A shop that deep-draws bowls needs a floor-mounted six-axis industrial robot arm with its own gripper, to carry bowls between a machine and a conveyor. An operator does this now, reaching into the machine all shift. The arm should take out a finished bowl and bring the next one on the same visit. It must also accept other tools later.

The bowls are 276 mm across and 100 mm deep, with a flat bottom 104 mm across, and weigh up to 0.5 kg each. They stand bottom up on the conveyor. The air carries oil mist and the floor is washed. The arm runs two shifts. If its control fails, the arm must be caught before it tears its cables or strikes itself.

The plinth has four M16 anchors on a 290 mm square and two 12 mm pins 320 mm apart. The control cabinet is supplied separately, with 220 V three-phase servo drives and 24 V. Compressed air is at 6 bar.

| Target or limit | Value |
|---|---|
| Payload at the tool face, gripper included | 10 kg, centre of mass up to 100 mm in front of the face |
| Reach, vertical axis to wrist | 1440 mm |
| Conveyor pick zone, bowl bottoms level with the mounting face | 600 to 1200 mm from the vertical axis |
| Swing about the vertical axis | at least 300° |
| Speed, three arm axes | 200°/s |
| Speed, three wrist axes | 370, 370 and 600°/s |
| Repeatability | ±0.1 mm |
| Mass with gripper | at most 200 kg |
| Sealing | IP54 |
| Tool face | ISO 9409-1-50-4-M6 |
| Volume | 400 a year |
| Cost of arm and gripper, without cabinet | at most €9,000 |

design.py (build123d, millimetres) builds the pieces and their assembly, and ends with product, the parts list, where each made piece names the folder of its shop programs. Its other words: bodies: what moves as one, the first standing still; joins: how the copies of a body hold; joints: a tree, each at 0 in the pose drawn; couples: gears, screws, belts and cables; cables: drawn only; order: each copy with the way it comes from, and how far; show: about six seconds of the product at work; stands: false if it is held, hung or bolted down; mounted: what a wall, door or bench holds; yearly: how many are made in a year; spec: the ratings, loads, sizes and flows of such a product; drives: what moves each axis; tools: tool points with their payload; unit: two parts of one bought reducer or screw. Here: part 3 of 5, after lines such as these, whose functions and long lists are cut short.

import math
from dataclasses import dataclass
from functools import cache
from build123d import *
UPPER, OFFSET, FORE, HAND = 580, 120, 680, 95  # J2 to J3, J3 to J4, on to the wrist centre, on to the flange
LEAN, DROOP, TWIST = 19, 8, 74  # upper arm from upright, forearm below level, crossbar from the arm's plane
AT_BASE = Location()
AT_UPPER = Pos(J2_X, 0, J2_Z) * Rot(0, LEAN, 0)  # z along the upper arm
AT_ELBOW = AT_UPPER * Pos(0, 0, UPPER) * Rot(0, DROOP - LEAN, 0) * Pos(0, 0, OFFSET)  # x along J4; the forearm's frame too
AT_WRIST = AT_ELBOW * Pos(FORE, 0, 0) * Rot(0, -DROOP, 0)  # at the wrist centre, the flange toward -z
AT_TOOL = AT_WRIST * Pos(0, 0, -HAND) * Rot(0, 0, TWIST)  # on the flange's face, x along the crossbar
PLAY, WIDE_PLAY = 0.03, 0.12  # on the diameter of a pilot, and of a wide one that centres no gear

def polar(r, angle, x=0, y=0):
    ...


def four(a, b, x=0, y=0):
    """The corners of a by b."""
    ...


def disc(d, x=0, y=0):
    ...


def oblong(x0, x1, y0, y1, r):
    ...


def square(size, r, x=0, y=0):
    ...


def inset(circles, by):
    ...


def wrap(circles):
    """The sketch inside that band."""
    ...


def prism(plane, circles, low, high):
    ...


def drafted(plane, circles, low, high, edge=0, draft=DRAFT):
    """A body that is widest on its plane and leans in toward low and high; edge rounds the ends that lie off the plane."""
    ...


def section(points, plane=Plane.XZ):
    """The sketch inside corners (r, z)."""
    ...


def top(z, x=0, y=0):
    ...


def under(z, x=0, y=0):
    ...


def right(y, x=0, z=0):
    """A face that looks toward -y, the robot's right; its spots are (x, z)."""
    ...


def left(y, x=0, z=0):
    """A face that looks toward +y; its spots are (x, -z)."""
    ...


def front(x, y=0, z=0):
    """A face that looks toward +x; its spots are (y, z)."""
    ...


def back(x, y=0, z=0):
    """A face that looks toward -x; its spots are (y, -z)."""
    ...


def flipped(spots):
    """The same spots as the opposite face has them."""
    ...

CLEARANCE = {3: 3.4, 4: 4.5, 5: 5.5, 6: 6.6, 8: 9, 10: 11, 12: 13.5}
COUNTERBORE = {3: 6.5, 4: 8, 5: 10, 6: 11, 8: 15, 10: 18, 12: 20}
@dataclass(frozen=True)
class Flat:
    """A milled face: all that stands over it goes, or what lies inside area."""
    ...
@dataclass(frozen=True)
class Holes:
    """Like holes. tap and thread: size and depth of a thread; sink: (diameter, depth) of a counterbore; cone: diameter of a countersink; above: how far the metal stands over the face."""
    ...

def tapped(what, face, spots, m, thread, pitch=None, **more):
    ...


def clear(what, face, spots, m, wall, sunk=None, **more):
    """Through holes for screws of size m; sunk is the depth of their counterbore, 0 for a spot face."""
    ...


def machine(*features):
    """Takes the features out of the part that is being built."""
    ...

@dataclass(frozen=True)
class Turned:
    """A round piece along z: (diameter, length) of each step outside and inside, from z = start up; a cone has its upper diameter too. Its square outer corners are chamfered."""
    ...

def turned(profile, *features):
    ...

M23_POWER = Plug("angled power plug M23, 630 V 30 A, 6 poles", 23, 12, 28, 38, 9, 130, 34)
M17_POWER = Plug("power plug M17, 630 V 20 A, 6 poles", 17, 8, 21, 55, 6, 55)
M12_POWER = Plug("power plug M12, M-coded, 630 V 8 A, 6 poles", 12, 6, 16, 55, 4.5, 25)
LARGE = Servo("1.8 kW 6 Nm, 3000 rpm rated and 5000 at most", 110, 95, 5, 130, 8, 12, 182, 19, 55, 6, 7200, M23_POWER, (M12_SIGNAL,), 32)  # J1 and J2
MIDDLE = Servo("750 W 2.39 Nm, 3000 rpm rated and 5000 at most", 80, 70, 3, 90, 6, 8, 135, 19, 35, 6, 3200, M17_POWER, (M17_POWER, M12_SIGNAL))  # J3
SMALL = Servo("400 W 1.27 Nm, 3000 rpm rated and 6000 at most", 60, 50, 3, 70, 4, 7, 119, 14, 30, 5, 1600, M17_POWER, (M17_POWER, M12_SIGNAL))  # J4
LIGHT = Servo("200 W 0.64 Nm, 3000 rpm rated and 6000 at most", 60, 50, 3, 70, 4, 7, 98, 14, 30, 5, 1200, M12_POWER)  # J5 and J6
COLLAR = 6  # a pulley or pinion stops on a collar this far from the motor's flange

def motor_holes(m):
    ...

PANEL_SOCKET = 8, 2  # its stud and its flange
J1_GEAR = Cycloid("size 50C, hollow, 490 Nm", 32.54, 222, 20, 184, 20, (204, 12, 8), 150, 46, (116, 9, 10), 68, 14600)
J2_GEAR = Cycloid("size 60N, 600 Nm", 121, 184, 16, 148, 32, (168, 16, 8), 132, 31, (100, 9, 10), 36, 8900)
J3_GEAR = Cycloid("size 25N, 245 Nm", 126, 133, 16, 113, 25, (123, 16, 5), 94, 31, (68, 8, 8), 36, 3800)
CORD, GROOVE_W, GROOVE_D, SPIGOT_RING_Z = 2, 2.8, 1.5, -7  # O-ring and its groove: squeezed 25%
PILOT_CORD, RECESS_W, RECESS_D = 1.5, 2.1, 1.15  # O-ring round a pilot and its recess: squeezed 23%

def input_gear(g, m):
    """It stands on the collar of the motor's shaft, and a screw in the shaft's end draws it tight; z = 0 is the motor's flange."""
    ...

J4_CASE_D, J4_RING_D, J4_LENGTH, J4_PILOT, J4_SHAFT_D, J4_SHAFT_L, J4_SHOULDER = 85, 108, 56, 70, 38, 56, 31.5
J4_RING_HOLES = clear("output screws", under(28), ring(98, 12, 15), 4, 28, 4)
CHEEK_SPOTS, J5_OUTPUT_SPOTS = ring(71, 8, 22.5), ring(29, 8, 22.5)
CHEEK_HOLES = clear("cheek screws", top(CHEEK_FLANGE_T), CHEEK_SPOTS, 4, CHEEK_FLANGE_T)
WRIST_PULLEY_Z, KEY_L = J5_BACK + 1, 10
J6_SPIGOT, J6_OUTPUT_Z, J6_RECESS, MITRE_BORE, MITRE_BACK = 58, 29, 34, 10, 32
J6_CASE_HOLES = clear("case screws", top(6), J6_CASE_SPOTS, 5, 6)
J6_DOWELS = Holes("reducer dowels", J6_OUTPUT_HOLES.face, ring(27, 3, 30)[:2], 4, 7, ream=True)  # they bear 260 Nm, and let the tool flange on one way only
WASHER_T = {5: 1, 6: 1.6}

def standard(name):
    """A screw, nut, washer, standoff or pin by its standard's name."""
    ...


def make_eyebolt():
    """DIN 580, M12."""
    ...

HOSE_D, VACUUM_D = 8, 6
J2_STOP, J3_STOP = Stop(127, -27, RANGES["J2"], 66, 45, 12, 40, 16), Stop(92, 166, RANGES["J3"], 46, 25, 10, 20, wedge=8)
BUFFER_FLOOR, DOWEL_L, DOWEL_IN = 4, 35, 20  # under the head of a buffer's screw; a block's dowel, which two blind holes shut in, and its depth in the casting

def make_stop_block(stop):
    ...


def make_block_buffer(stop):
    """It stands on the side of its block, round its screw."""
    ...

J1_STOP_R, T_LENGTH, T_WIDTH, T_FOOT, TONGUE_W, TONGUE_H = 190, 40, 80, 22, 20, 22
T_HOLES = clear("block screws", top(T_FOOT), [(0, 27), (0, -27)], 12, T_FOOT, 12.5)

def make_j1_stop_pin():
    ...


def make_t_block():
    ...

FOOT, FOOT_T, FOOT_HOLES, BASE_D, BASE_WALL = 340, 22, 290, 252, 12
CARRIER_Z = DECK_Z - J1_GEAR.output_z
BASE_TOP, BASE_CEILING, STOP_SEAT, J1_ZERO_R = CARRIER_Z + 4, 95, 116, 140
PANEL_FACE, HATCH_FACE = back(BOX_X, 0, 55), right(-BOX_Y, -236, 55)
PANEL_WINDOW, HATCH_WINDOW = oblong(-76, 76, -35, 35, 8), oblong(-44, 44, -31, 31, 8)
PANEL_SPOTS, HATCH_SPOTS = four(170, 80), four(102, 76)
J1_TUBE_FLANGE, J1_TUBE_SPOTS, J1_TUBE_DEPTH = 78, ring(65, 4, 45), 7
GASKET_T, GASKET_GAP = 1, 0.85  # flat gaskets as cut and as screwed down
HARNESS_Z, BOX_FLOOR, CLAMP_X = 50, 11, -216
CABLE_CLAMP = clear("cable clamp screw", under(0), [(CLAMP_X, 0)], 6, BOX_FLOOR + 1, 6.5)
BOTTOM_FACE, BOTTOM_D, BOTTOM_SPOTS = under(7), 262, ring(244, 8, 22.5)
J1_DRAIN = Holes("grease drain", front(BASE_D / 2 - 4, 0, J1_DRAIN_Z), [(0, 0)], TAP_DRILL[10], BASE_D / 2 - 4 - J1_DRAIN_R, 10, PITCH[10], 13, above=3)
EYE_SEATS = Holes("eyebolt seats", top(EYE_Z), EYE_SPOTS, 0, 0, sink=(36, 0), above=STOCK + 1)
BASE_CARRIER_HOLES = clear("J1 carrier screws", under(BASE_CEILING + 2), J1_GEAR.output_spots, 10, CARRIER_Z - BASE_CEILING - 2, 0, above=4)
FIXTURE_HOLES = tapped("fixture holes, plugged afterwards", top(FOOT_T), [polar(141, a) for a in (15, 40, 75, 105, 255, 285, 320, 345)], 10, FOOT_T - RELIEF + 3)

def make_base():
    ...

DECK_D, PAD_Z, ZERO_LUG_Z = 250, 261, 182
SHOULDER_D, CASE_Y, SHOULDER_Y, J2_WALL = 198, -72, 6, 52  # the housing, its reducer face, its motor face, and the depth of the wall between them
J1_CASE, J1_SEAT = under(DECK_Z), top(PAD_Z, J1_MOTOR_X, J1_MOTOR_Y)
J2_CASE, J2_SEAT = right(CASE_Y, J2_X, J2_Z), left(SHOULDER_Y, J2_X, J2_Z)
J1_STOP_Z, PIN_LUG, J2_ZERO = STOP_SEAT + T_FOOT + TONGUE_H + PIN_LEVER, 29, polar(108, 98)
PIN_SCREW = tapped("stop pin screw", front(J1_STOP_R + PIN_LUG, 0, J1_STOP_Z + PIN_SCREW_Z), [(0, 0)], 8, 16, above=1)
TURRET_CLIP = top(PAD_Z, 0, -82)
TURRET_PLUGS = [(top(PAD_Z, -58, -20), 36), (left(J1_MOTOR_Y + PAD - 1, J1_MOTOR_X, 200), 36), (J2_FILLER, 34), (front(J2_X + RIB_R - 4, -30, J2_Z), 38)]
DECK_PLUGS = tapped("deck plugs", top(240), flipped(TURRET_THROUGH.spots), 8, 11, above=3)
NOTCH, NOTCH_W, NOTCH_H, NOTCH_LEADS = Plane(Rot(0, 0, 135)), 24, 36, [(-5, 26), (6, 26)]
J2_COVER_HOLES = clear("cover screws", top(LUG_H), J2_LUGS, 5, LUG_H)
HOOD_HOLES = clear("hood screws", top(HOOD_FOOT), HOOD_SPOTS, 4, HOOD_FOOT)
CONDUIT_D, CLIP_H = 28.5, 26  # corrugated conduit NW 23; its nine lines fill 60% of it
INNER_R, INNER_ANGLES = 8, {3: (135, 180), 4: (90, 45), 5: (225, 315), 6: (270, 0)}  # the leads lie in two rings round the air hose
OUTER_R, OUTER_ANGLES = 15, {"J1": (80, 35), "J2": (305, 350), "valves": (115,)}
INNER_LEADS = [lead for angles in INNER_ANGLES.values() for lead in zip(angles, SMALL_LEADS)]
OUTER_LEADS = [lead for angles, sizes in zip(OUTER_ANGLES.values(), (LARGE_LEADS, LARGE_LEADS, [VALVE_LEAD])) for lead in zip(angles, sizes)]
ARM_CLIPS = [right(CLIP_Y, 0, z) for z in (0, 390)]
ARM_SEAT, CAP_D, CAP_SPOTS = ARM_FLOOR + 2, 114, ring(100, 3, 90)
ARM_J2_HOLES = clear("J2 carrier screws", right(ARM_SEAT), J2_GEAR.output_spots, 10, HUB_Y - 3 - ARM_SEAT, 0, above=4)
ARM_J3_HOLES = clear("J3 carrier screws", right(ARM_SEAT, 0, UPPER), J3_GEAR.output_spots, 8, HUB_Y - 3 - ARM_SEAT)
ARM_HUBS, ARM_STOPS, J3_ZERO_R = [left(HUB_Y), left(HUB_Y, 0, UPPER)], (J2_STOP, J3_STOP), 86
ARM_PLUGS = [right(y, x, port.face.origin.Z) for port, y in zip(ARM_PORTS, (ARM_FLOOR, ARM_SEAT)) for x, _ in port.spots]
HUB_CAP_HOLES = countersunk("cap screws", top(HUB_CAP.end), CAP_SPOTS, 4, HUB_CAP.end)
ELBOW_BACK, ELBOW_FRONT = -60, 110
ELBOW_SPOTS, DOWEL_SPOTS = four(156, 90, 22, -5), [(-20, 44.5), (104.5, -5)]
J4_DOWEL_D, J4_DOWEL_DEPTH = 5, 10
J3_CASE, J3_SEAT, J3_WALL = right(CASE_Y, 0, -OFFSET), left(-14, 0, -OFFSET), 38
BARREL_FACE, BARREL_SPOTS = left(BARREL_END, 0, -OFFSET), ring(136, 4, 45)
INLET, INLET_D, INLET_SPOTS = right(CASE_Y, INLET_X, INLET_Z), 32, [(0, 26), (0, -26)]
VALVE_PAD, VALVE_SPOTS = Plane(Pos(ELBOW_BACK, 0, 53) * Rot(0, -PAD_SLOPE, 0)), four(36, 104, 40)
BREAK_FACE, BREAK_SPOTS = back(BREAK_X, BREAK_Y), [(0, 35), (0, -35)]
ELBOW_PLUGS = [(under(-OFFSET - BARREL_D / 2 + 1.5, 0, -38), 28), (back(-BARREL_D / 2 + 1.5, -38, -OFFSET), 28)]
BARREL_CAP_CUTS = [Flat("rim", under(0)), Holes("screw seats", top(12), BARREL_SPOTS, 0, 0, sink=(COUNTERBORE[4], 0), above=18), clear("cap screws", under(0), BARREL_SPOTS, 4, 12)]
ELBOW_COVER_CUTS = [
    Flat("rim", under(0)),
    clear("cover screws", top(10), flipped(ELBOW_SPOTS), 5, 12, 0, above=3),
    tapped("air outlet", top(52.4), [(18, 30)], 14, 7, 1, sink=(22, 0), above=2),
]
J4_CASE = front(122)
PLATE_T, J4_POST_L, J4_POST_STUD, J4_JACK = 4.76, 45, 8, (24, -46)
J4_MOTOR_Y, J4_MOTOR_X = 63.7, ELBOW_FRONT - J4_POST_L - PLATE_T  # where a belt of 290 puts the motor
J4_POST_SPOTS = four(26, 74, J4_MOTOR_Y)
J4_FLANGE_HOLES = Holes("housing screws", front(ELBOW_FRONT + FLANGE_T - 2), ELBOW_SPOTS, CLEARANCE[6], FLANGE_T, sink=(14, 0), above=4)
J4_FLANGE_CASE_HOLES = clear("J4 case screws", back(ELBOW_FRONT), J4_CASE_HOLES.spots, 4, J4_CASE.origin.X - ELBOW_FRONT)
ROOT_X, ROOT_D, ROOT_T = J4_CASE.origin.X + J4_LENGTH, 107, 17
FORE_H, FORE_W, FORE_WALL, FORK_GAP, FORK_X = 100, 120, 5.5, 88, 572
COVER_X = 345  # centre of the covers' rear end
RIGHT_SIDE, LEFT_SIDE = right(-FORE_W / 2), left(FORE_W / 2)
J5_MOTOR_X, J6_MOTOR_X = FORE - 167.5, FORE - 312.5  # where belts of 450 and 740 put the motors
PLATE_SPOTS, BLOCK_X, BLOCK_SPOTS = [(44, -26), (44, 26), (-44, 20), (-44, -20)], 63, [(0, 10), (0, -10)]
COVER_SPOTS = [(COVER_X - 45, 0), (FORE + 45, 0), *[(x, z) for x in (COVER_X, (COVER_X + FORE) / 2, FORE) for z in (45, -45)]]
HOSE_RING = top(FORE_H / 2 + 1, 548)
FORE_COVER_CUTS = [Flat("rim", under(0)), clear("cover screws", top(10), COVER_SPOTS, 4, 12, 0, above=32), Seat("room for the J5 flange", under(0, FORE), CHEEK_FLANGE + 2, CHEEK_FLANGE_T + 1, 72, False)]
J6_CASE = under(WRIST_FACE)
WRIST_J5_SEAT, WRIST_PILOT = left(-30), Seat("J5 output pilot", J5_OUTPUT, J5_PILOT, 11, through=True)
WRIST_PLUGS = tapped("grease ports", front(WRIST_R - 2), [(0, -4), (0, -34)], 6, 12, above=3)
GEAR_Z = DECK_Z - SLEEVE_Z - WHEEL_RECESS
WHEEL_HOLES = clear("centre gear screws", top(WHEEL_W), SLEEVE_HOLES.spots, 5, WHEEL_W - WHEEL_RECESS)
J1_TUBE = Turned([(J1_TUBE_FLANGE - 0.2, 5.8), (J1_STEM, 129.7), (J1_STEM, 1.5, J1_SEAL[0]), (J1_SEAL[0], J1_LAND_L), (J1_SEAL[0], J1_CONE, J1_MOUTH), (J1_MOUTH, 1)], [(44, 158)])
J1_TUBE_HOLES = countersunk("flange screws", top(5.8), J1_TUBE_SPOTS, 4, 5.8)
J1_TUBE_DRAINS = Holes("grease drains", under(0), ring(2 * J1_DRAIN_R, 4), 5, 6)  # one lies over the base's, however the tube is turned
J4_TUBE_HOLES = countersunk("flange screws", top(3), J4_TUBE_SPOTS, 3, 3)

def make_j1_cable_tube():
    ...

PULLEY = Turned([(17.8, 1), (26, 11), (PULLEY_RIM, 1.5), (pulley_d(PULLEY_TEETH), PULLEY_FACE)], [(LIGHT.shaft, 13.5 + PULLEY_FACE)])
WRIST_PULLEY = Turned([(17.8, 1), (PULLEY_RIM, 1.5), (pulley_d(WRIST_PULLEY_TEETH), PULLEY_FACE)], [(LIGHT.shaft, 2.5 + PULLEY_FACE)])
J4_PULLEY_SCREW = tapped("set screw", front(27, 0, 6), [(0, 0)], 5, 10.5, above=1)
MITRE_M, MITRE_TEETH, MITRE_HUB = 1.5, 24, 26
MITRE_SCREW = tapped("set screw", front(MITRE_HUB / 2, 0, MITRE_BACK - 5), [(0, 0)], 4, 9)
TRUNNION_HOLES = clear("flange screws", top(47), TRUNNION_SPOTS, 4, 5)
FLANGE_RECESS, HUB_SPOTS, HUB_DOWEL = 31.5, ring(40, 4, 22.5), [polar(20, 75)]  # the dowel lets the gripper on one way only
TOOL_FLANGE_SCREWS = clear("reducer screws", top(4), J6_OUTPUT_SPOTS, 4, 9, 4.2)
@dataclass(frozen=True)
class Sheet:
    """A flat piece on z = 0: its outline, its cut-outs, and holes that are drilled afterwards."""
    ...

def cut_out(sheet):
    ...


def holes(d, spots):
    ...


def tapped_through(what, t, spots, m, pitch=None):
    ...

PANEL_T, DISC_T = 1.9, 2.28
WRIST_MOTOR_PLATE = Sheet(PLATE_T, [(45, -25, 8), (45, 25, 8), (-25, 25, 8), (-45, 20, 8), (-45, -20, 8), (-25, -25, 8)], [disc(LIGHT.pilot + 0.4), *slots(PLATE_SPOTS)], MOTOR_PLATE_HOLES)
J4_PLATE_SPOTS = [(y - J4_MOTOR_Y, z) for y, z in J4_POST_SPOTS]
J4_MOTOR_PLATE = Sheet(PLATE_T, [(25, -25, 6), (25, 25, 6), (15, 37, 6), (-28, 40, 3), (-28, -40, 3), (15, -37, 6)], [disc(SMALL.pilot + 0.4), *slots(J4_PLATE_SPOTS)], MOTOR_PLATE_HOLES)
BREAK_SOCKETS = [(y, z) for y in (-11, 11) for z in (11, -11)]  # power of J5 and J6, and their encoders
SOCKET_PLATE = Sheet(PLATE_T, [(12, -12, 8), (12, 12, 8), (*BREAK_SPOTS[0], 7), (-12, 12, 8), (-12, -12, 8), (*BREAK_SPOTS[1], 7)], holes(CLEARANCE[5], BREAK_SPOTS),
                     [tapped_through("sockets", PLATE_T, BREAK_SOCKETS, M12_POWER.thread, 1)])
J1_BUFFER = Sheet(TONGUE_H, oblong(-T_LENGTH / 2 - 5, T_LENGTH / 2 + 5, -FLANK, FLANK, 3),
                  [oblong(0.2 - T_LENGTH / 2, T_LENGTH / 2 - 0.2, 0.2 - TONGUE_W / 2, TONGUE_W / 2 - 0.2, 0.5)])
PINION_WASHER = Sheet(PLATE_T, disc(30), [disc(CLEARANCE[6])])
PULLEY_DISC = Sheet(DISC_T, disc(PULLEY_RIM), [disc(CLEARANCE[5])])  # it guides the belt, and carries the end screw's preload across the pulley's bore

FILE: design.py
FOREARM_GASKET = Sheet(GASKET_T, [(FORE, 0, FORE_H / 2), (COVER_X, 0, FORE_H / 2)], [[(FORE, 0, 40.5), (COVER_X, 0, 40.5)], *holes(CLEARANCE[4], COVER_SPOTS)])

# The base's panels
X1_Y, X1_CUTOUT = -13, (112, 35)  # the cut-out of a heavy-duty connector of size 24B
X1_SPOTS, X2_SPOT, AIR_SPOT, EARTH_SPOT = four(130, 35, 0, X1_Y), (-25, 22.5), (10, 22.5), (55, 22.5)
PANEL_OUTLINE, HATCH_OUTLINE = oblong(-92, 92, -47, 47, 6), oblong(-57, 57, -44, 44, 6)
CONNECTOR_PANEL = Sheet(PLATE_T, PANEL_OUTLINE, [oblong(-X1_CUTOUT[0] / 2, X1_CUTOUT[0] / 2, X1_Y - X1_CUTOUT[1] / 2, X1_Y + X1_CUTOUT[1] / 2, 2), *holes(CLEARANCE[5], PANEL_SPOTS)], [
    tapped_through("connector screws", PLATE_T, X1_SPOTS, 4),
    tapped_through("signal socket", PLATE_T, [X2_SPOT], 20, 1),
    tapped_through("air inlet", PLATE_T, [AIR_SPOT], 14, 1),
    tapped_through("earth screw", PLATE_T, [EARTH_SPOT], 5),
])
PANEL_GASKET = Sheet(GASKET_T, PANEL_OUTLINE, [PANEL_WINDOW, *holes(CLEARANCE[5], PANEL_SPOTS)])
TUBE_GASKET = Sheet(GASKET_T, disc(J1_TUBE_FLANGE - 1), [disc(J1_TUBE.inside[0][0] + 2), *holes(CLEARANCE[4], J1_TUBE_SPOTS), *holes(J1_TUBE_DRAINS.d, J1_TUBE_DRAINS.spots)])  # it shuts the bottom of the J1 gear room
BOTTOM_COVER = Sheet(PANEL_T, disc(BOTTOM_D), holes(CLEARANCE[4], BOTTOM_SPOTS))
BOTTOM_GASKET = Sheet(GASKET_T, disc(BOTTOM_D), [disc(BASE_D - 2 * BASE_WALL + 2), *holes(CLEARANCE[4], BOTTOM_SPOTS)])
HATCH_GASKET = Sheet(GASKET_T, HATCH_OUTLINE, [HATCH_WINDOW, *holes(CLEARANCE[4], HATCH_SPOTS)])
CELL_D, CELL_L, CELL_X, BOARD_X = 17, 50.5, -18.5, 24
CLAMP_SPOTS, BOARD_SPOTS = [(CELL_X + way * (CELL_D + 2.2), 0) for way in (1, -1)], four(23, 47)
BOARD_SIZE, BOARD_T, LONG_POST, SHORT_POST = (32, 56), 1.6, 22, 8
BOARD_PLUGS, PLUG_H = [(-8, 12), (-8, -12), (9, 0)], 8  # two cells on JST PH, and the output on the wider JST XH, so that its lead can't be swapped with theirs
HATCH_POSTS = CLAMP_SPOTS + [(BOARD_X + x, y) for x, y in BOARD_SPOTS]
BATTERY_PANEL = Sheet(PANEL_T, HATCH_OUTLINE, holes(CLEARANCE[4], HATCH_SPOTS), [Holes("self-clinching standoffs", top(PANEL_T), HATCH_POSTS, 4.2, PANEL_T + 2, ream=True)])
CLAMP_W, CLAMP_INSIDE, CLAMP_LEG, CLAMP_R = 48, CELL_L + 1, 10, 2  # its legs shut the cells in
BATTERY_PAD = Sheet(5, oblong(CELL_X - 16, CELL_X + 16, -20, 20, 2), [])  # squeezed 38% by a cell of the largest size, 28% by the smallest
BATTERY_BOARD = Sheet(BOARD_T, oblong(-BOARD_SIZE[0] / 2, BOARD_SIZE[0] / 2, -BOARD_SIZE[1] / 2, BOARD_SIZE[1] / 2, 2), holes(3.2, BOARD_SPOTS))

EJECTOR_Y, EJECTOR_SPOTS = 28, [(-26, 0), (10, 9)]
VALVE_OUTLINE = [(60, -53, 8), (60, 53, 8), (18, 53, 8), (-2, 55, -8), (-64, 39, 8), (-64, -39, 8), (-2, -55, -8), (18, -53, 8)]  # narrow at the rear, where a key reaches the cover's screw
VALVE_PLATE = Sheet(PLATE_T, VALVE_OUTLINE, holes(CLEARANCE[5], VALVE_SPOTS), [tapped_through("ejector screws", PLATE_T, [(x, y + way * EJECTOR_Y) for x, y in EJECTOR_SPOTS for way in (1, -1)], 4)])


def make_wrist_motor_plate():
    return cut_out(WRIST_MOTOR_PLATE)


def make_j4_motor_plate():
    return cut_out(J4_MOTOR_PLATE)


def make_socket_plate():
    return cut_out(SOCKET_PLATE)


def make_j1_buffer():
    return cut_out(J1_BUFFER)


def make_bottom_cover():
    return cut_out(BOTTOM_COVER)


def make_bottom_gasket():
    return cut_out(BOTTOM_GASKET)


def make_pinion_washer():
    return cut_out(PINION_WASHER)


def make_pulley_disc():
    return cut_out(PULLEY_DISC)


def make_forearm_gasket():
    return cut_out(FOREARM_GASKET)


def make_connector_panel():
    return cut_out(CONNECTOR_PANEL)


def make_panel_gasket():
    return cut_out(PANEL_GASKET)


def make_tube_gasket():
    return cut_out(TUBE_GASKET)


def make_hatch_gasket():
    return cut_out(HATCH_GASKET)


def make_battery_panel():
    return cut_out(BATTERY_PANEL)


def make_battery_clamp():
    a, t = CLAMP_INSIDE / 2, PANEL_T
    with BuildPart() as clamp:
        extrude(front(CELL_X) * wrap(oblong(-a - t, a + t, -2 * CLAMP_LEG, t, CLAMP_R + t)), CLAMP_W / 2, both=True)
        extrude(front(CELL_X) * wrap(oblong(-a, a, -3 * CLAMP_LEG, 0, CLAMP_R)), CLAMP_W / 2, both=True, mode=Mode.SUBTRACT)
        split(bisect_by=top(-CLAMP_LEG))
        machine(clear("clamp screws", top(t), CLAMP_SPOTS, 3, t))
    return clamp.part


def make_battery_pad():
    return cut_out(BATTERY_PAD)


def make_battery_board():
    return cut_out(BATTERY_BOARD)


def make_valve_plate():
    return cut_out(VALVE_PLATE)


BLOCK = 10, 30, 10  # along the belt, across it, high
BLOCK_HOLES = clear("block screws", top(BLOCK[2]), BLOCK_SPOTS, 4, BLOCK[2])
BLOCK_SCREW = tapped("adjusting screw", front(BLOCK[0] / 2, 0, 3.4), [(0, 0)], 4, BLOCK[0] + 2)


def make_tension_block():
    with BuildPart() as block:
        Box(*BLOCK, align=(Align.CENTER, Align.CENTER, Align.MIN))
        machine(BLOCK_HOLES, BLOCK_SCREW)
    return block.part


J4_BLOCK, J4_BLOCK_Y = (12, 20, J4_POST_L + 7), -4  # it stands on the J4 flange, beside the motor plate
J4_BLOCK_HOLE = clear("block screw", top(J4_BLOCK[2]), [(0, 0)], 5, J4_BLOCK[2])
J4_BLOCK_SCREW = tapped("adjusting screw", back(-J4_BLOCK[0] / 2, -9, J4_POST_L + PLATE_T / 2), [(0, 0)], 4, J4_BLOCK[0] + 2)


def make_j4_tension_block():
    with BuildPart() as block:
        with Locations((0, J4_BLOCK_Y)):
            Box(*J4_BLOCK, align=(Align.CENTER, Align.CENTER, Align.MIN))
        machine(J4_BLOCK_HOLE, J4_BLOCK_SCREW)
    return block.part


# ================================================================ fittings
J4_POST_THREAD = tapped("plate screw", top(J4_POST_L), [(0, 0)], 5, 12)


@cache
def make_j4_post():
    """Hexagon standoff, M5 outside and inside."""
    with BuildPart() as post:
        with BuildSketch():
            RegularPolygon(4, 6, major_radius=False)
        extrude(amount=J4_POST_L)
        revolve(Turned([(5, J4_POST_STUD + 1)], start=-J4_POST_STUD).sketch(), Axis.Z)
        machine(J4_POST_THREAD)
    return post.part


# X1 has six modules (rows, columns, bore): 6 contacts of 40 A for the phases of J1 and J2, 24 of 16 A for the 12 other phases and 7 earths, 12 of 10 A for the brakes
X1_MODULES, X1_PITCH = [(4, 2, 2.5)] * 2 + [(3, 1, 4)] * 2 + [(4, 2, 2.5), (6, 2, 1.6)], 14.7
X1_HOLES = clear("housing screws", top(4), four(130, 35), 4, 4)

def make_power_connector():
    """Bulkhead housing of size 24B with its insert and two locking levers."""
    with BuildPart() as housing:
        extrude(wrap(oblong(-70, 70, -21.5, 21.5, 4)), 4)
        extrude(wrap(oblong(-60, 60, -21, 21, 5)), 29)
        extrude(top(12) * wrap(oblong(-56, 56, -17.5, 17.5, 2)), 17, mode=Mode.SUBTRACT)
        extrude(top(-14) * wrap(oblong(-52, 52, -16.5, 16.5, 2)), 38)
        for k, (rows, columns, bore) in enumerate(X1_MODULES):
            with Locations(top(24, X1_PITCH * (k - 2.5))), GridLocations(6, 28 / rows, columns, rows):
                Hole(bore / 2, 8)
        for way in (1, -1):
            add(prism(right(0), [(way * 48, 18, 6), (way * 55, 42, 4)], -24, 24))
            add(prism(top(8), oblong(way * 50 - 10.5, way * 50 + 10.5, -17.5, 17.5, 1), 21, 26), mode=Mode.SUBTRACT)
        machine(X1_HOLES)
    return housing.part


def make_signal_socket():
    """Push-pull socket of size 2K, M20 x 1."""
    return turned(Turned([(20, 14), (25, 3), (22, 16)], [(0, 20), (18, 13)], -14))


@cache
def make_bulkhead_union():
    """Push-in union, M14 x 1, for a hose of 8 at each end."""
    with BuildPart() as union:
        with BuildSketch():
            RegularPolygon(8.5, 6, major_radius=False)
        extrude(amount=5)
        revolve(Turned([(11, 8), (14, 22), (11, 4)], start=-20).sketch(), Axis.Z)
        revolve(section([(0, -20), (4.1, -20), (4.1, -6), (3, -6), (3, 0), (4.1, 0), (4.1, 14), (0, 14)]), Axis.Z, mode=Mode.SUBTRACT)
    return union.part


LUG_T, LUG_L = 0.8, 16


def make_earth_lug():
    """Ring terminal for M5; its barrel points to -x."""
    with BuildPart() as lug:
        extrude(wrap([(0, 0, 5), (3 - LUG_L, 0, 2.5)]), LUG_T, dir=(0, 0, 1))
        extrude(back(-7, 0, 2.9) * wrap(disc(5.6)), LUG_L - 7)
        extrude(back(-7, 0, 2.9) * wrap(disc(4.1)), LUG_L - 7, mode=Mode.SUBTRACT)
        extrude(wrap(disc(5.3)), LUG_T, mode=Mode.SUBTRACT)
    return lug.part


# The harness is gripped in three rubber discs that have a tight hole for each of its 14 lines, and that the band's screw squeezes
CLAMP_H, BAND_D, BAND_W, BAND_T, BAND_SLIT, BAND_SCREW_Y = HARNESS_Z - BOX_FLOOR, 50, 18, 2, 4, 34
SPREAD, NIP = 1.25, 0.5  # the rings of leads are so much wider in the discs; the holes are so much under their lines, and the rim over the band
CLAMP_LINES = [(0, 0, HOSE_D), *[(SPREAD * r, angle, d) for r, leads in ((INNER_R, INNER_LEADS), (OUTER_R, OUTER_LEADS)) for angle, d in leads]]
CLAMP_INSERT = Sheet(BAND_W / 3, disc(BAND_D + NIP), [disc(d - NIP, *polar(r, angle)) for r, angle, d in CLAMP_LINES])
CLAMP_THREAD = tapped("clamp screw", under(0), [(0, 0)], 6, 12)
BAND_HOLE = clear("band screw", top(CLAMP_H + BAND_SLIT / 2 + 3), [(0, BAND_SCREW_Y)], 5, 3)
BAND_THREAD = tapped("band screw", top(CLAMP_H - BAND_SLIT / 2), BAND_HOLE.spots, 5, 6)


def make_cable_clamp():
    """Slit band on a foot with an M6 thread; the harness runs along x, CLAMP_H over the floor."""
    with BuildPart() as clamp:
        extrude(front(0) * wrap(disc(BAND_D + 2 * BAND_T, 0, CLAMP_H)), BAND_W / 2, both=True)
        extrude(BAND_HOLE.face * wrap(oblong(-BAND_W / 2, BAND_W / 2, BAND_D / 4, BAND_SCREW_Y + 7, 2)), -BAND_SLIT - 9)
        extrude(wrap(disc(16)), CLAMP_H)
        extrude(front(0) * wrap(disc(BAND_D, 0, CLAMP_H)), BAND_W / 2, both=True, mode=Mode.SUBTRACT)
        extrude(BAND_THREAD.face * wrap(oblong(-BAND_W, BAND_W, 0, BAND_D, 1)), BAND_SLIT, mode=Mode.SUBTRACT)
        machine(CLAMP_THREAD, BAND_HOLE, BAND_THREAD)
    return clamp.part


@cache
def make_clamp_insert():
    return cut_out(CLAMP_INSERT)


def make_cell():
    return turned(Turned([(CELL_D, CELL_L)], start=-CELL_L / 2))


@cache
def make_conduit_clip():
    """The conduit runs along y, CLIP_H over the seat."""
    with BuildPart() as clip:
        extrude(right(0) * wrap([(0, CLIP_H, CONDUIT_D / 2 + 4.5), (-9, 2, 2), (9, 2, 2)]), 9, both=True)
        extrude(right(0) * wrap(disc(CONDUIT_D + 1, 0, CLIP_H)), 9, both=True, mode=Mode.SUBTRACT)
        extrude(top(CLIP_H) * wrap(square(CONDUIT_D - 7, 1)), 30, mode=Mode.SUBTRACT)
        machine(CLIP_HOLE)
    return clip.part


CLIP_HOLE = Holes("clip screw", top(7.5), [(0, 0)], CLEARANCE[5], 8, cone=11.2, above=5)
SLEEVE_L = 30
CONDUIT_FITTING_HOLES = clear("flange screws", top(5), INLET_SPOTS, 4, 5)


def make_conduit_fitting():
    with BuildPart() as fitting:
        extrude(wrap([(0, 26, 6), (0, 0, 21), (0, -26, 6), (0, 0, 21)]), 5, dir=(0, 0, 1))
        revolve(Turned([(CONDUIT_D + 7, SLEEVE_L)]).sketch(), Axis.Z)
        revolve(Turned([(CONDUIT_D - 3, 9), (CONDUIT_D + 1, SLEEVE_L)], start=-1).sketch(), Axis.Z, mode=Mode.SUBTRACT)
        machine(CONDUIT_FITTING_HOLES)
    return fitting.part


EJECTOR_H = 40
EJECTOR_HOLES = clear("body screws", top(EJECTOR_H), EJECTOR_SPOTS, 4, EJECTOR_H, 14)
EJECTOR_IN, EJECTOR_OUT = top(EJECTOR_H, -8), front(52, 0, 16)
EJECTOR_PORTS = [tapped("port", face, [(0, 0)], 10, 8, 1) for face in (EJECTOR_IN, EJECTOR_OUT)]


@cache
def make_ejector_body():
    with BuildPart() as body:
        extrude(wrap(oblong(-36, 52, -17, 17, 3)), EJECTOR_H)
        add(drafted(top(EJECTOR_H), oblong(20, 50, -15, 15, 3), 0, 24, 2, 0))  # vacuum switch
        machine(EJECTOR_HOLES, *EJECTOR_PORTS)
        add(prism(top(0), disc(4, -8), 13, EJECTOR_H), mode=Mode.SUBTRACT)
        add(prism(front(0), disc(3, 0, 16), -8, 52), mode=Mode.SUBTRACT)
    return body.part


@cache
def make_ejector_solenoid():
    with BuildPart() as solenoid:
        add(drafted(top(0), oblong(-70, -36, -16, 16, 3), 0, 46, 2, 0))
        add(drafted(top(46), oblong(-68, -44, -11, 11, 3), 0, 16, 2, 0))  # its plug
    return solenoid.part


SWIVEL = 18  # height and reach of a swivel fitting's mouth


def make_swivel_fitting(tee):
    """Push-in fitting on an M10 x 1 stud. The supply enters at +y; a tee passes it on at -y."""
    with BuildPart() as fitting:
        revolve(Turned([(10, 6), (14, SWIVEL)], start=-6).sketch(), Axis.Z)
        add(prism(right(0), disc(15, 0, SWIVEL), -SWIVEL, SWIVEL if tee else 7.5))
        add(prism(right(0), disc(HOSE_D + 0.2, 0, SWIVEL), -SWIVEL, SWIVEL if tee else 4), mode=Mode.SUBTRACT)
        add(prism(top(0), disc(6), -6, SWIVEL), mode=Mode.SUBTRACT)
    return fitting.part


RING_D, RING_BORE, RING_H, RING_FOOT = 52, 32, 27, 5
HOSE_RING_HOLES = clear("foot screws", top(RING_FOOT), [(0, 12), (0, -12)], 4, RING_FOOT)


def make_hose_ring():
    with BuildPart() as guide:
        extrude(right(0) * wrap(disc(RING_D, 0, RING_H)), 5, both=True)
        extrude(right(0) * wrap(disc(RING_BORE, 0, RING_H)), 5, both=True, mode=Mode.SUBTRACT)
        fillet(guide.edges().filter_by(GeomType.CIRCLE), 3)
        extrude(wrap(disc(38)), RING_FOOT)
        machine(HOSE_RING_HOLES)
    return guide.part


HOSE_TIE_W, HOSE_TIE_T, HOSE_TIE_HEAD, HOSE_TIE_SPAN, HOSE_TIE_SLANT = 2.5, 1, 4.5, 17.5, 45
TIED_R, TIED_ANGLES = (RING_BORE - VACUUM_D) / 2 - 0.8, (160, 340)  # where the two hoses lie in the ring


def make_hose_tie():
    """A cable tie, drawn aslant round the ring's rim and one hose; its origin is the ring's middle"""
    rim = oblong(RING_BORE / 2 - 0.5, RING_D / 2, -HOSE_TIE_SPAN / 2, HOSE_TIE_SPAN / 2, 3)
    inside = [*rim[:3], (TIED_R + 2.5, 0, VACUUM_D / 2 + 2.5), rim[3]]
    with BuildPart() as tie:
        extrude(wrap(inset(inside, -HOSE_TIE_T)), HOSE_TIE_W / 2, both=True)
        with Locations(((RING_BORE + RING_D) / 4, HOSE_TIE_SPAN / 2 + 3)):
            Box(HOSE_TIE_HEAD, HOSE_TIE_HEAD, HOSE_TIE_HEAD)
        extrude(wrap(inside), HOSE_TIE_HEAD, both=True, mode=Mode.SUBTRACT)
    return tie.part


# ================================================================ gripper; z = 0 is the flange's face
STEM_D, STEM_L, SOCKET_DEPTH, HUB_D, UPPER_HUB_L, LOWER_HUB_L = 22, 137, 14, 50, 23, 19
BAR_L, BAR_W, BAR_H, BAR_EDGE, STATION_X = 500, 25, 30, 1, 226
STEM_TOP = SOCKET_DEPTH - UPPER_HUB_L
BAR_TOP = STEM_TOP - STEM_L - LOWER_HUB_L + SOCKET_DEPTH
UPPER_HUB = Turned([(HUB_D, UPPER_HUB_L), (FLANGE_RECESS - PLAY, 4)], [(STEM_D, SOCKET_DEPTH), (CLEARANCE[8], 4.5), (COUNTERBORE[8], UPPER_HUB_L - SOCKET_DEPTH - 0.5)], -UPPER_HUB_L)
UPPER_HUB_HOLES = clear("flange screws", under(-UPPER_HUB_L), HUB_SPOTS, 5, UPPER_HUB_L)
UPPER_HUB_DOWEL = Holes("dowel", top(0), flipped(HUB_DOWEL), 4, 6, ream=True)
LOWER_HUB = Turned([(HUB_D, LOWER_HUB_L)], [(CLEARANCE[8], LOWER_HUB_L - SOCKET_DEPTH), (STEM_D, SOCKET_DEPTH)])
LOWER_HUB_SPOTS = [(18, 0), (-18, 0)]
LOWER_HUB_HOLES = tapped("crossbar screws", under(0), LOWER_HUB_SPOTS, 5, 11.5)
STEM = Turned([(STEM_D - 0.04, STEM_L)])
STEM_CUTS = [
    *[tapped("hub screw", face, [(0, 0)], 8, 18) for face in (top(STEM_L), under(0))],
    *[Flat("flat for the set screw", right(1 - STEM_D / 2, 0, z), oblong(-14, 14, -4, 4, 3.5), 3) for z in (7, STEM_L - 7)],
]


def hub_set_screw(z):
    return tapped("set screw", right(-HUB_D / 2, 0, z), [(0, 0)], 5, 16, above=1)


UPPER_HUB_SET, LOWER_HUB_SET = hub_set_screw(7 - UPPER_HUB_L), hub_set_screw(LOWER_HUB_L - 7)
STATION_T, POST_L, POST_SPOTS, STATION_SPOTS, NIPPLE_D, NIPPLE_L = 6.35, 73, [(0, 24), (0, -24)], [(16, 0), (-16, 0)], 14, 86
BAR_HUB_HOLES = clear("hub screws", under(-BAR_H), LOWER_HUB_SPOTS, 5, BAR_H, 5)
BAR_STEM_HOLE = clear("stem screw", under(-BAR_H), [(0, 0)], 8, BAR_H, 10)
BAR_CUTS = [
    BAR_HUB_HOLES,
    BAR_STEM_HOLE,
    Holes("air nipples", top(0), [(STATION_X, 0), (-STATION_X, 0)], NIPPLE_D + 1, BAR_H + 0.5),
    tapped("station screws", top(0), [(way * STATION_X + x, 0) for way in (1, -1) for x, _ in STATION_SPOTS], 5, 11.5),
]
STATION_PLATE = Sheet(STATION_T, oblong(-24, 24, -33, 33, 8), [disc(NIPPLE_D + 1), *holes(CLEARANCE[5], STATION_SPOTS), *holes(CLEARANCE[6], POST_SPOTS)])
POST = Turned([(12, POST_L)], [(7, POST_L)])
CUP_D, CUP_H, HOLDER_T = 80, 10, 11
CUP_HOLDER = Turned([(CUP_D, HOLDER_T), (24, 9)])
CUP_HOLDER_CUTS = [tapped("nipple and cup", top(CUP_HOLDER.end), [(0, 0)], 10, CUP_HOLDER.end + 2.5, 1), tapped("post screws", top(HOLDER_T), POST_SPOTS, 6, HOLDER_T + 2.5)]
HOLDER_Z = BAR_TOP - POST_L - HOLDER_T


def make_upper_hub():
    return turned(UPPER_HUB, UPPER_HUB_HOLES, UPPER_HUB_DOWEL, UPPER_HUB_SET)


def make_lower_hub():
    return turned(LOWER_HUB, LOWER_HUB_HOLES, LOWER_HUB_SET)


def make_stem():
    return turned(STEM, *STEM_CUTS)


def make_crossbar():
    with BuildPart() as bar:
        Box(BAR_L, BAR_W, BAR_H, align=(Align.CENTER, Align.CENTER, Align.MAX))
        fillet(bar.edges().filter_by(Axis.X), BAR_EDGE)
        machine(*BAR_CUTS)
    return bar.part


def make_station_plate():
    return cut_out(STATION_PLATE)


def make_post():
    return turned(POST)


def make_cup_holder():
    return turned(CUP_HOLDER, *CUP_HOLDER_CUTS)


def make_air_nipple():
    """Extension, M10 x 1 outside and inside."""
    return turned(Turned([(10, 8), (NIPPLE_D, NIPPLE_L)], [(6, NIPPLE_L), (10, 8)], -8))


def make_suction_cup():
    with BuildPart() as cup:
        revolve(section([(2.5, 8), (5, 8), (5, 0), (30, 0), (32, -3), (CUP_D / 2, -CUP_H + 1), (CUP_D / 2, -CUP_H), (37, -CUP_H), (28, -5), (2.5, -5)]), Axis.Z)
    return cup.part


BOWL_D, BOWL_H, BOWL_T = 276, 100, 0.8


def make_bowl():
    """The work, upside down; its foot lies on z = 0."""
    with BuildPart() as bowl:
        with BuildSketch(Plane.XZ):
            with BuildLine():
                for t in (0, BOWL_T):
                    Line((0, -t), (52, -t))
                    TangentArc((52, -t), (121 - t, -BOWL_H + 12 - t), tangent=(1, -0.12))
                    Line((121 - t, -BOWL_H + 12 - t), (BOWL_D / 2, -BOWL_H + 1 - t))
                Line((0, 0), (0, -BOWL_T))
                Line((BOWL_D / 2, 1 - BOWL_H), (BOWL_D / 2, 1 - BOWL_H - BOWL_T))
            make_face()
        revolve(axis=Axis.Z)
    return bowl.part


# ================================================================ where the pieces stand
AT_J1, AT_J2, AT_J3, AT_J4 = J1_CASE.location, J2_CASE.location, AT_ELBOW * J3_CASE.location, AT_ELBOW * J4_CASE.location
AT_J2_OUT, AT_J3_OUT = AT_UPPER * right(CASE_Y).location, AT_UPPER * right(CASE_Y, 0, UPPER).location
AT_J5, AT_J5_OUT, AT_CAP = AT_ELBOW * right(-FORE_W / 2, FORE).location, AT_WRIST * right(-FORE_W / 2).location, AT_ELBOW * left(FORE_W / 2, FORE).location
AT_J6, AT_J6_OUT = AT_WRIST * J6_CASE.location, AT_WRIST * Rot(0, 0, TWIST) * J6_CASE.location
AT_TRUNNION, HALF_TOOTH = AT_WRIST * left(0).location, Rot(0, 0, 180 / MITRE_TEETH)
AT_MITRES = [AT_TRUNNION, AT_WRIST * under(0).location * HALF_TOOTH]
AT_FLANGE = AT_J6_OUT * Pos(0, 0, J6_OUTPUT_Z)
AT_WHEEL, AT_HOOD = Pos(0, 0, GEAR_Z), Pos(0, 0, PAD_Z)
AT_LARGE = [J1_SEAT.location * Rot(0, 0, 90), J2_SEAT.location]
AT_PINION = AT_LARGE[0] * Pos(0, 0, GEAR_Z - PAD_Z)
AT_MIDDLE = AT_ELBOW * J3_SEAT.location * Rot(0, 0, 90)
AT_SMALL = AT_ELBOW * back(J4_MOTOR_X, J4_MOTOR_Y).location
AT_PLATES = [AT_ELBOW * right(-FORE_W / 2, J5_MOTOR_X).location, AT_ELBOW * left(FORE_W / 2, J6_MOTOR_X).location]
OVER = Rot(180, 0, 0)
AT_LIGHT = [plate * OVER * Rot(0, 0, turn) for plate, turn in zip(AT_PLATES, (0, 180))]  # their sockets look toward each other
AT_PULLEYS = [at * OVER * Pos(0, 0, COLLAR) for at in (AT_SMALL, *AT_LIGHT)]
AT_WRIST_PULLEYS = [at * Pos(0, 0, WRIST_PULLEY_Z) for at in (AT_J5, AT_TRUNNION * Pos(0, 0, FORE_W / 2))]
AT_DISCS = [*[at * Pos(0, 0, PULLEY.end) for at in AT_PULLEYS], *[at * Pos(0, 0, WRIST_PULLEY.end) for at in AT_WRIST_PULLEYS]]
AT_J4_POSTS = [AT_ELBOW * back(ELBOW_FRONT, y, z).location for y, z in J4_POST_SPOTS]
AT_J4_BLOCK = AT_ELBOW * back(ELBOW_FRONT, *J4_JACK).location
AT_J4_PULLEY = AT_J4 * Pos(0, 0, -J4_SHAFT_L)
AT_BLOCKS = [plate * Pos(BLOCK_X, 0, 0) for plate in AT_PLATES]
AT_SIDES = [AT_ELBOW * side.location for side in (RIGHT_SIDE, LEFT_SIDE)]
AT_COVERS = [side * Pos(0, 0, GASKET_GAP) for side in AT_SIDES]
AT_BARREL_CAP, AT_ELBOW_COVER = AT_ELBOW * BARREL_FACE.location, AT_ELBOW * back(ELBOW_BACK).location
AT_HUB_CAP = AT_UPPER * right(ARM_SEAT, 0, UPPER).location
AT_J1_TUBE, AT_J4_TUBE = Pos(0, 0, CARRIER_Z - J1_TUBE_DEPTH + GASKET_GAP), AT_ELBOW * back(ROOT_X + 6.5).location
AT_PANEL, AT_HATCH = PANEL_FACE.offset(GASKET_GAP).location, HATCH_FACE.offset(GASKET_GAP).location
ON_PANEL = AT_PANEL * Pos(0, 0, PLATE_T)
AT_EARTH = AT_PANEL * Pos(*EARTH_SPOT) * OVER  # on the panel's inner face, z inward
IN_HATCH = AT_HATCH * Pos(0, 0, PANEL_T) * OVER  # on the battery panel's outer face, z inward
AT_BOARD = IN_HATCH * Pos(BOARD_X, 0, SHORT_POST)
AT_BOTTOM, AT_CLAMP = BOTTOM_FACE.offset(GASKET_GAP).location, Pos(CLAMP_X, 0, BOX_FLOOR)
AT_J1_STOP, AT_STOP_PIN = Pos(-J1_STOP_R, 0, STOP_SEAT), Pos(J1_STOP_R, 0, J1_STOP_Z)
AT_J2_STOPS, AT_J3_STOPS = ([*[at * block for block in stop.fixed], AT_UPPER * hub.location * stop.moving] for at, stop, hub in zip((AT_J2, AT_J3), ARM_STOPS, ARM_HUBS))
AT_J2_BUFFERS, AT_J3_BUFFERS = ([at * place for place in stop.buffers] for at, stop in zip((AT_J2, AT_J3), ARM_STOPS))
AT_BREAK = AT_ELBOW * BREAK_FACE.location
AT_SOCKETS = [AT_BREAK * Pos(*spot, PLATE_T) for spot in BREAK_SOCKETS]
AT_CLIPS = [TURRET_CLIP.location, *[AT_UPPER * face.location for face in ARM_CLIPS]]
AT_VALVES = AT_ELBOW * VALVE_PAD.location
AT_EJECTORS = [AT_VALVES * Pos(0, way * EJECTOR_Y, PLATE_T) for way in (-1, 1)]
AT_SWIVELS = [at * EJECTOR_IN.location for at in AT_EJECTORS]
AT_BAR = AT_TOOL * Pos(0, 0, BAR_TOP)
AT_STATIONS = [AT_BAR * Pos(way * STATION_X, 0, 0) for way in (-1, 1)]
AT_HOLDERS = [at * Pos(0, 0, HOLDER_Z - BAR_TOP) for at in AT_STATIONS]
AT_NIPPLES = [at * Pos(0, 0, CUP_HOLDER.end) for at in AT_HOLDERS]
AT_NOTCH = AT_LARGE[1] * NOTCH.location
AT_UNIONS = [ON_PANEL * Pos(*AIR_SPOT), AT_ELBOW_COVER * ELBOW_COVER_CUTS[2].places()[0]]
AT_FITTINGS = [*[at * EJECTOR_OUT.location for at in AT_EJECTORS], *[at * Pos(0, 0, NIPPLE_L) for at in AT_NIPPLES]]
AT_HOSE_RING = AT_ELBOW * HOSE_RING.location
AT_HOSE_TIES = [AT_HOSE_RING * right(0, 0, RING_H).location * Rot(0, 0, angle) * Rot(side * HOSE_TIE_SLANT - 90, 0, 0) for angle, side in zip(TIED_ANGLES, (-1, 1))]
MOTORS = list(zip((*AT_LARGE, AT_MIDDLE, AT_SMALL, *AT_LIGHT), (LARGE, LARGE, MIDDLE, SMALL, LIGHT, LIGHT)))
# The plugs of the six motors, then those of J5 and J6 on the socket plate
AT_POWER, AT_SIGNAL = ([at * motor.sockets[k][1].location for at, motor in MOTORS] + [at * Pos(0, 0, PANEL_SOCKET[1]) for at in AT_SOCKETS[2 * k:2 * k + 2]] for k in (0, 1))
POWER_PLUGS = [(f"{name} plug-{k + 1}", plug) for name, plug, count in (("Large motor", M23_POWER, 2), ("Elbow motor", M17_POWER, 2), ("Wrist motor", M12_POWER, 4)) for k in range(count)]
RING_Z = CORD / 2 - GROOVE_D  # an O-ring's middle, from the face of its groove
IN_RECESS = Pos(0, 0, PILOT_CORD / 2 - RECESS_D)


def on(frames, places):
    return [at * p for at in (frames if isinstance(frames, list) else [frames]) for p in places]


def spots_at(spots, z):
    return [Pos(x, y, z) for x, y in spots]


def sunk(holes_, depth):
    return holes_.places(-depth)


# Socket screws are of class 12.9. Set screws and all screws in turning pieces get medium threadlocker; plugs, the screws of the clamp and the hose ring, and air threads get thread sealant.
FASTENERS = {  # name: standard, body, places
    "J1 tube screw": ("ISO10642 M4x12", "base", on(AT_J1_TUBE, J1_TUBE_HOLES.places())),
    "J1 carrier screw": ("ISO4762 M10x35", "base", BASE_CARRIER_HOLES.seats()),
    "Panel screw": ("ISO4762 M5x14", "base", on(ON_PANEL, spots_at(PANEL_SPOTS, 0))),
    "Connector screw": ("ISO4762 M4x10", "base", on(ON_PANEL * Pos(0, X1_Y), X1_HOLES.seats())),
    "Earth screw": ("ISO4762 M5x12", "base", on(ON_PANEL, spots_at([EARTH_SPOT], 0))),
    "Earth nut": ("ISO4032 M5", "base", [AT_EARTH * Pos(0, 0, LUG_T)]),
    "Hatch screw": ("ISO4762 M4x10", "base", on(AT_HATCH, spots_at(HATCH_SPOTS, PANEL_T))),
    "Clamp standoff": (f"STANDOFF M3x{LONG_POST}", "base", on(IN_HATCH, spots_at(CLAMP_SPOTS, 0))),
    "Board standoff": (f"STANDOFF M3x{SHORT_POST}", "base", on(IN_HATCH * Pos(BOARD_X, 0), spots_at(BOARD_SPOTS, 0))),
    "Clamp screw": ("ISO4762 M3x8", "base", on(IN_HATCH, spots_at(CLAMP_SPOTS, LONG_POST + PANEL_T))),
    "Board screw": ("ISO4762 M3x8", "base", on(AT_BOARD, spots_at(BOARD_SPOTS, BOARD_T))),
    "Cable clamp screw": ("ISO4762 M6x14", "base", CABLE_CLAMP.seats()),
    "Band screw": ("ISO4762 M5x16", "base", on(AT_CLAMP, BAND_HOLE.seats())),
    "Bottom cover screw": ("ISO7380 M4x10", "base", on(AT_BOTTOM, spots_at(BOTTOM_SPOTS, PANEL_T))),
    "Foot plug": ("ISO4026 M10x10", "base", FIXTURE_HOLES.places()),
    "Base grease plug": ("ISO4026 M10x10", "base", J1_DRAIN.places()),
    "J1 stop screw": ("ISO4762 M12x25", "base", on(AT_J1_STOP, T_HOLES.seats())),
    "Stop pin screw": ("ISO4026 M8x16", "turret", PIN_SCREW.places(1)),
    "J2 stop dowel": (f"ISO8734 {J2_STOP.dowel}x{DOWEL_L}", None, on(AT_J2_STOPS, [Pos(0, 0, -DOWEL_IN)])),
    "J2 stop screw": ("ISO4762 M12x30", None, on(AT_J2_STOPS, J2_STOP.holes.seats())),
    "J3 stop screw": ("ISO4762 M10x30", None, on(AT_J3_STOPS, J3_STOP.holes.seats())),
    "Buffer screw": ("ISO7380 M5x12", None, on(AT_J2_BUFFERS + AT_J3_BUFFERS, [Pos(0, 0, BUFFER_FLOOR)])),
    "J1 case screw": ("ISO4762 M8x35", "turret", on(AT_J1, J1_GEAR.case_holes.seats())),
    "Centre gear screw": ("ISO4762 M5x20", "J1 input", on(AT_WHEEL, WHEEL_HOLES.seats())),
    "Pinion screw": ("ISO4762 M6x16", "J1 rotor", [AT_PINION * OVER * Pos(0, 0, PINION_WASHER.t)]),
    "Large motor screw": ("ISO4762 M8x25", "turret", on(AT_LARGE, motor_holes(LARGE).seats())),
    "Input gear screw": ("ISO4762 M6x20", None, [at * OVER * Pos(0, 0, input_gear(g, m).end) for at, g, m in ((AT_LARGE[1], J2_GEAR, LARGE), (AT_MIDDLE, J3_GEAR, MIDDLE))]),
    "Motor cover screw": ("ISO4762 M5x25", "turret", on(AT_LARGE[1], J2_COVER_HOLES.seats())),
    "Hood screw": ("ISO4762 M4x14", "turret", on(AT_HOOD, HOOD_HOLES.seats())),
    "Deck plug": ("ISO4026 M8x8", "turret", DECK_PLUGS.places()),
    "Turret grease plug": ("ISO4026 M8x8", "turret", [face.location for face, _ in TURRET_PLUGS]),
    "J2 case screw": ("ISO4762 M8x30", "turret", on(AT_J2, J2_GEAR.case_holes.seats())),
    "Clip screw": ("ISO10642 M5x16", None, on(AT_CLIPS, CLIP_HOLE.places())),
    "J2 carrier screw": ("ISO4762 M10x35", "upper arm", on(AT_UPPER, ARM_J2_HOLES.seats())),
    "J3 carrier screw": ("ISO4762 M8x30", "upper arm", on(AT_UPPER, ARM_J3_HOLES.seats())),
    "Arm grease plug": ("ISO4026 M8x8", "upper arm", on(AT_UPPER, [face.location for face in ARM_PLUGS])),
    "Hub cap screw": ("ISO10642 M4x25", "upper arm", on(AT_HUB_CAP, HUB_CAP_HOLES.places())),
    "J3 case screw": ("ISO4762 M5x30", "elbow", on(AT_J3, J3_GEAR.case_holes.seats())),
    "J3 motor screw": ("ISO4762 M6x20", "elbow", on(AT_MIDDLE, motor_holes(MIDDLE).seats())),
    "Elbow grease plug": ("ISO4026 M8x8", "elbow", [AT_ELBOW * face.location for face, _ in ELBOW_PLUGS]),
    "Barrel cap screw": ("ISO4762 M4x20", "elbow", on(AT_BARREL_CAP, BARREL_CAP_CUTS[1].seats())),
    "Elbow cover screw": ("ISO4762 M5x20", "elbow", on(AT_ELBOW_COVER, ELBOW_COVER_CUTS[1].seats())),
    "Conduit fitting screw": ("ISO4762 M4x12", "elbow", on(AT_ELBOW * INLET.location, CONDUIT_FITTING_HOLES.seats())),
    "Valve plate screw": ("ISO4762 M5x14", "elbow", on(AT_VALVES, spots_at(VALVE_SPOTS, PLATE_T))),
    "Ejector screw": ("ISO4762 M4x30", "elbow", on(AT_EJECTORS, EJECTOR_HOLES.seats())),
    "J4 flange dowel": (f"ISO2338 {J4_DOWEL_D}x16", "elbow", on(AT_ELBOW * front(ELBOW_FRONT).location, spots_at(DOWEL_SPOTS, -8))),
    "J4 flange washer": ("ISO7089 M6", "elbow", on(AT_ELBOW, J4_FLANGE_HOLES.seats())),

    "J4 flange screw": ("ISO4762 M6x30", "elbow", on(AT_ELBOW, J4_FLANGE_HOLES.places(WASHER_T[6]))),
    "Socket plate screw": ("ISO4762 M5x12", "elbow", on(AT_BREAK, spots_at(BREAK_SPOTS, PLATE_T))),
    "J4 case screw": ("ISO4762 M4x20", "elbow", on(AT_ELBOW, J4_FLANGE_CASE_HOLES.seats())),
    "J4 motor screw": ("ISO4762 M4x12", "elbow", on(AT_SMALL, motor_holes(SMALL).seats())),
    "J4 plate washer": ("ISO7089 M5", "elbow", on(AT_SMALL, spots_at(J4_PLATE_SPOTS, 0))),
    "J4 plate screw": ("ISO4762 M5x14", "elbow", on(AT_SMALL, spots_at(J4_PLATE_SPOTS, WASHER_T[5]))),
    "J4 block screw": ("ISO4762 M5x60", "elbow", on(AT_J4_BLOCK, J4_BLOCK_HOLE.seats())),
    "J4 adjusting screw": ("ISO4026 M4x20", "elbow", on(AT_J4_BLOCK, J4_BLOCK_SCREW.places(5.3))),
    "J4 pulley set screw": ("ISO4026 M5x8", "J4 input", on(AT_J4_PULLEY, sunk(J4_PULLEY_SCREW, 1))),
    "Pulley screw": ("ISO7380 M5x12", None, on(AT_DISCS, [Pos(0, 0, DISC_T)])),
    "J4 output screw": ("ISO4762 M4x35", "forearm", on(AT_J4, J4_RING_HOLES.seats())),
    "J4 tube screw": ("ISO10642 M3x8", "forearm", on(AT_J4_TUBE, J4_TUBE_HOLES.places())),
    "Cheek screw": ("ISO4762 M4x16", "forearm", on([AT_J5, AT_CAP], CHEEK_HOLES.seats())),
    "Wrist motor screw": ("ISO4762 M4x12", "forearm", on(AT_LIGHT, motor_holes(LIGHT).seats())),
    "Motor plate washer": ("ISO7089 M5", "forearm", on(AT_PLATES, spots_at(PLATE_SPOTS, PLATE_T))),
    "Motor plate screw": ("ISO4762 M5x16", "forearm", on(AT_PLATES, spots_at(PLATE_SPOTS, PLATE_T + 1))),
    "Tension block screw": ("ISO4762 M4x20", "forearm", on(AT_BLOCKS, BLOCK_HOLES.seats())),
    "Adjusting screw": ("ISO4026 M4x20", "forearm", on(AT_BLOCKS, BLOCK_SCREW.places(5))),
    "Forearm cover screw": ("ISO4762 M4x20", "forearm", on(AT_COVERS, FORE_COVER_CUTS[1].seats())),
    "Hose ring screw": ("ISO4762 M4x12", "forearm", on(AT_HOSE_RING, HOSE_RING_HOLES.seats())),
    "J5 output screw": ("ISO4762 M4x16", "wrist", on(AT_WRIST * WRIST_J5_SEAT.location, spots_at(J5_OUTPUT_SPOTS, 0))),
    "Trunnion screw": ("ISO4762 M4x12", "wrist", on(AT_TRUNNION, TRUNNION_HOLES.seats())),
    "J6 case screw": ("ISO4762 M5x16", "wrist", on(AT_J6, J6_CASE_HOLES.seats())),
    "Wrist grease plug": ("ISO4026 M6x6", "wrist", on(AT_WRIST, WRIST_PLUGS.places())),
    "Mitre set screw": ("ISO4026 M4x8", None, on(AT_MITRES, sunk(MITRE_SCREW, 0.7))),
    "Tool flange screw": ("ISO4762 M4x12", "hand", on(AT_FLANGE, TOOL_FLANGE_SCREWS.seats())),
    "Tool flange dowel": ("ISO8734 4x12", "hand", on(AT_J6_OUT, sunk(J6_DOWELS, 6.5))),
    "Gripper dowel": ("ISO2338 4x10", "hand", on(AT_TOOL, UPPER_HUB_DOWEL.places(-UPPER_HUB_DOWEL.depth))),
    "Gripper screw": ("ISO4762 M5x30", "hand", on(AT_TOOL, UPPER_HUB_HOLES.seats())),
    "Upper stem screw": ("ISO4762 M8x20", "hand", [AT_TOOL * Pos(0, 0, STEM_TOP + 4.5)]),
    "Lower stem screw": ("ISO4762 M8x40", "hand", on(AT_BAR, BAR_STEM_HOLE.seats())),
    "Hub set screw": ("ISO4026 M5x12", "hand", on(AT_TOOL, sunk(UPPER_HUB_SET, 3)) + on(AT_BAR, sunk(LOWER_HUB_SET, 3))),
    "Crossbar screw": ("ISO4762 M5x35", "hand", on(AT_BAR, BAR_HUB_HOLES.seats())),
    "Station screw": ("ISO4762 M5x16", "hand", on(AT_STATIONS, spots_at(STATION_SPOTS, STATION_T))),
    "Post screw": ("ISO4762 M6x90", "hand", on(AT_STATIONS, spots_at(POST_SPOTS, STATION_T))),
}


def copies(places, piece):
    return [place * piece for place in places]


def fasteners(name):
    size, _, places = FASTENERS[name]
    return copies(places, standard(size))


if __name__ == "__main__":
    assembly = Compound(children=[
        AT_BASE * make_base(),  # Base-1
        AT_J1_TUBE * make_j1_cable_tube(),  # J1 cable tube-1
        AT_J1_TUBE * Pos(0, 0, -GASKET_GAP) * make_tube_gasket(),  # Tube gasket-1
        AT_CLAMP * make_cable_clamp(),  # Cable clamp-1
        *copies([AT_CLAMP * front(k * CLAMP_INSERT.t - BAND_W / 2, 0, CLAMP_H).location for k in range(3)], make_clamp_insert()),  # Clamp insert
        BOTTOM_FACE.location * make_bottom_gasket(),  # Bottom gasket-1
        AT_BOTTOM * make_bottom_cover(),  # Bottom cover-1
        *copies(EYE_SEATS.places(), make_eyebolt()),  # Eyebolt
        AT_EARTH * make_earth_lug(),  # Earth lug-1
        PANEL_FACE.location * make_panel_gasket(),  # Panel gasket-1
        AT_PANEL * make_connector_panel(),  # Connector panel-1
        ON_PANEL * Pos(0, X1_Y) * make_power_connector(),  # Power connector-1
        ON_PANEL * Pos(*X2_SPOT) * make_signal_socket(),  # Signal socket-1
        *copies(AT_UNIONS, make_bulkhead_union()),  # Bulkhead union
        HATCH_FACE.location * make_hatch_gasket(),  # Hatch gasket-1
        AT_HATCH * make_battery_panel(),  # Battery panel-1
        *copies([IN_HATCH * Pos(CELL_X + way * CELL_D / 2, 0, PANEL_T + CELL_D / 2) * Rot(90, 0, 0) for way in (1, -1)], make_cell()),  # Encoder battery
        IN_HATCH * Pos(0, 0, LONG_POST - BATTERY_PAD.t) * make_battery_pad(),  # Battery pad-1
        IN_HATCH * Pos(0, 0, LONG_POST) * make_battery_clamp(),  # Battery clamp-1
        AT_BOARD * make_battery_board(),  # Battery board-1
        AT_J1_STOP * make_t_block(),  # J1 stop-1
        AT_J1_STOP * Pos(0, 0, T_FOOT) * make_j1_buffer(),  # J1 buffer-1
        AT_STOP_PIN * make_j1_stop_pin(),  # J1 stop pin-1
        *copies(AT_J2_STOPS, make_stop_block(J2_STOP)),  # J2 stop
        *copies(AT_J2_BUFFERS, make_block_buffer(J2_STOP)),  # J2 buffer
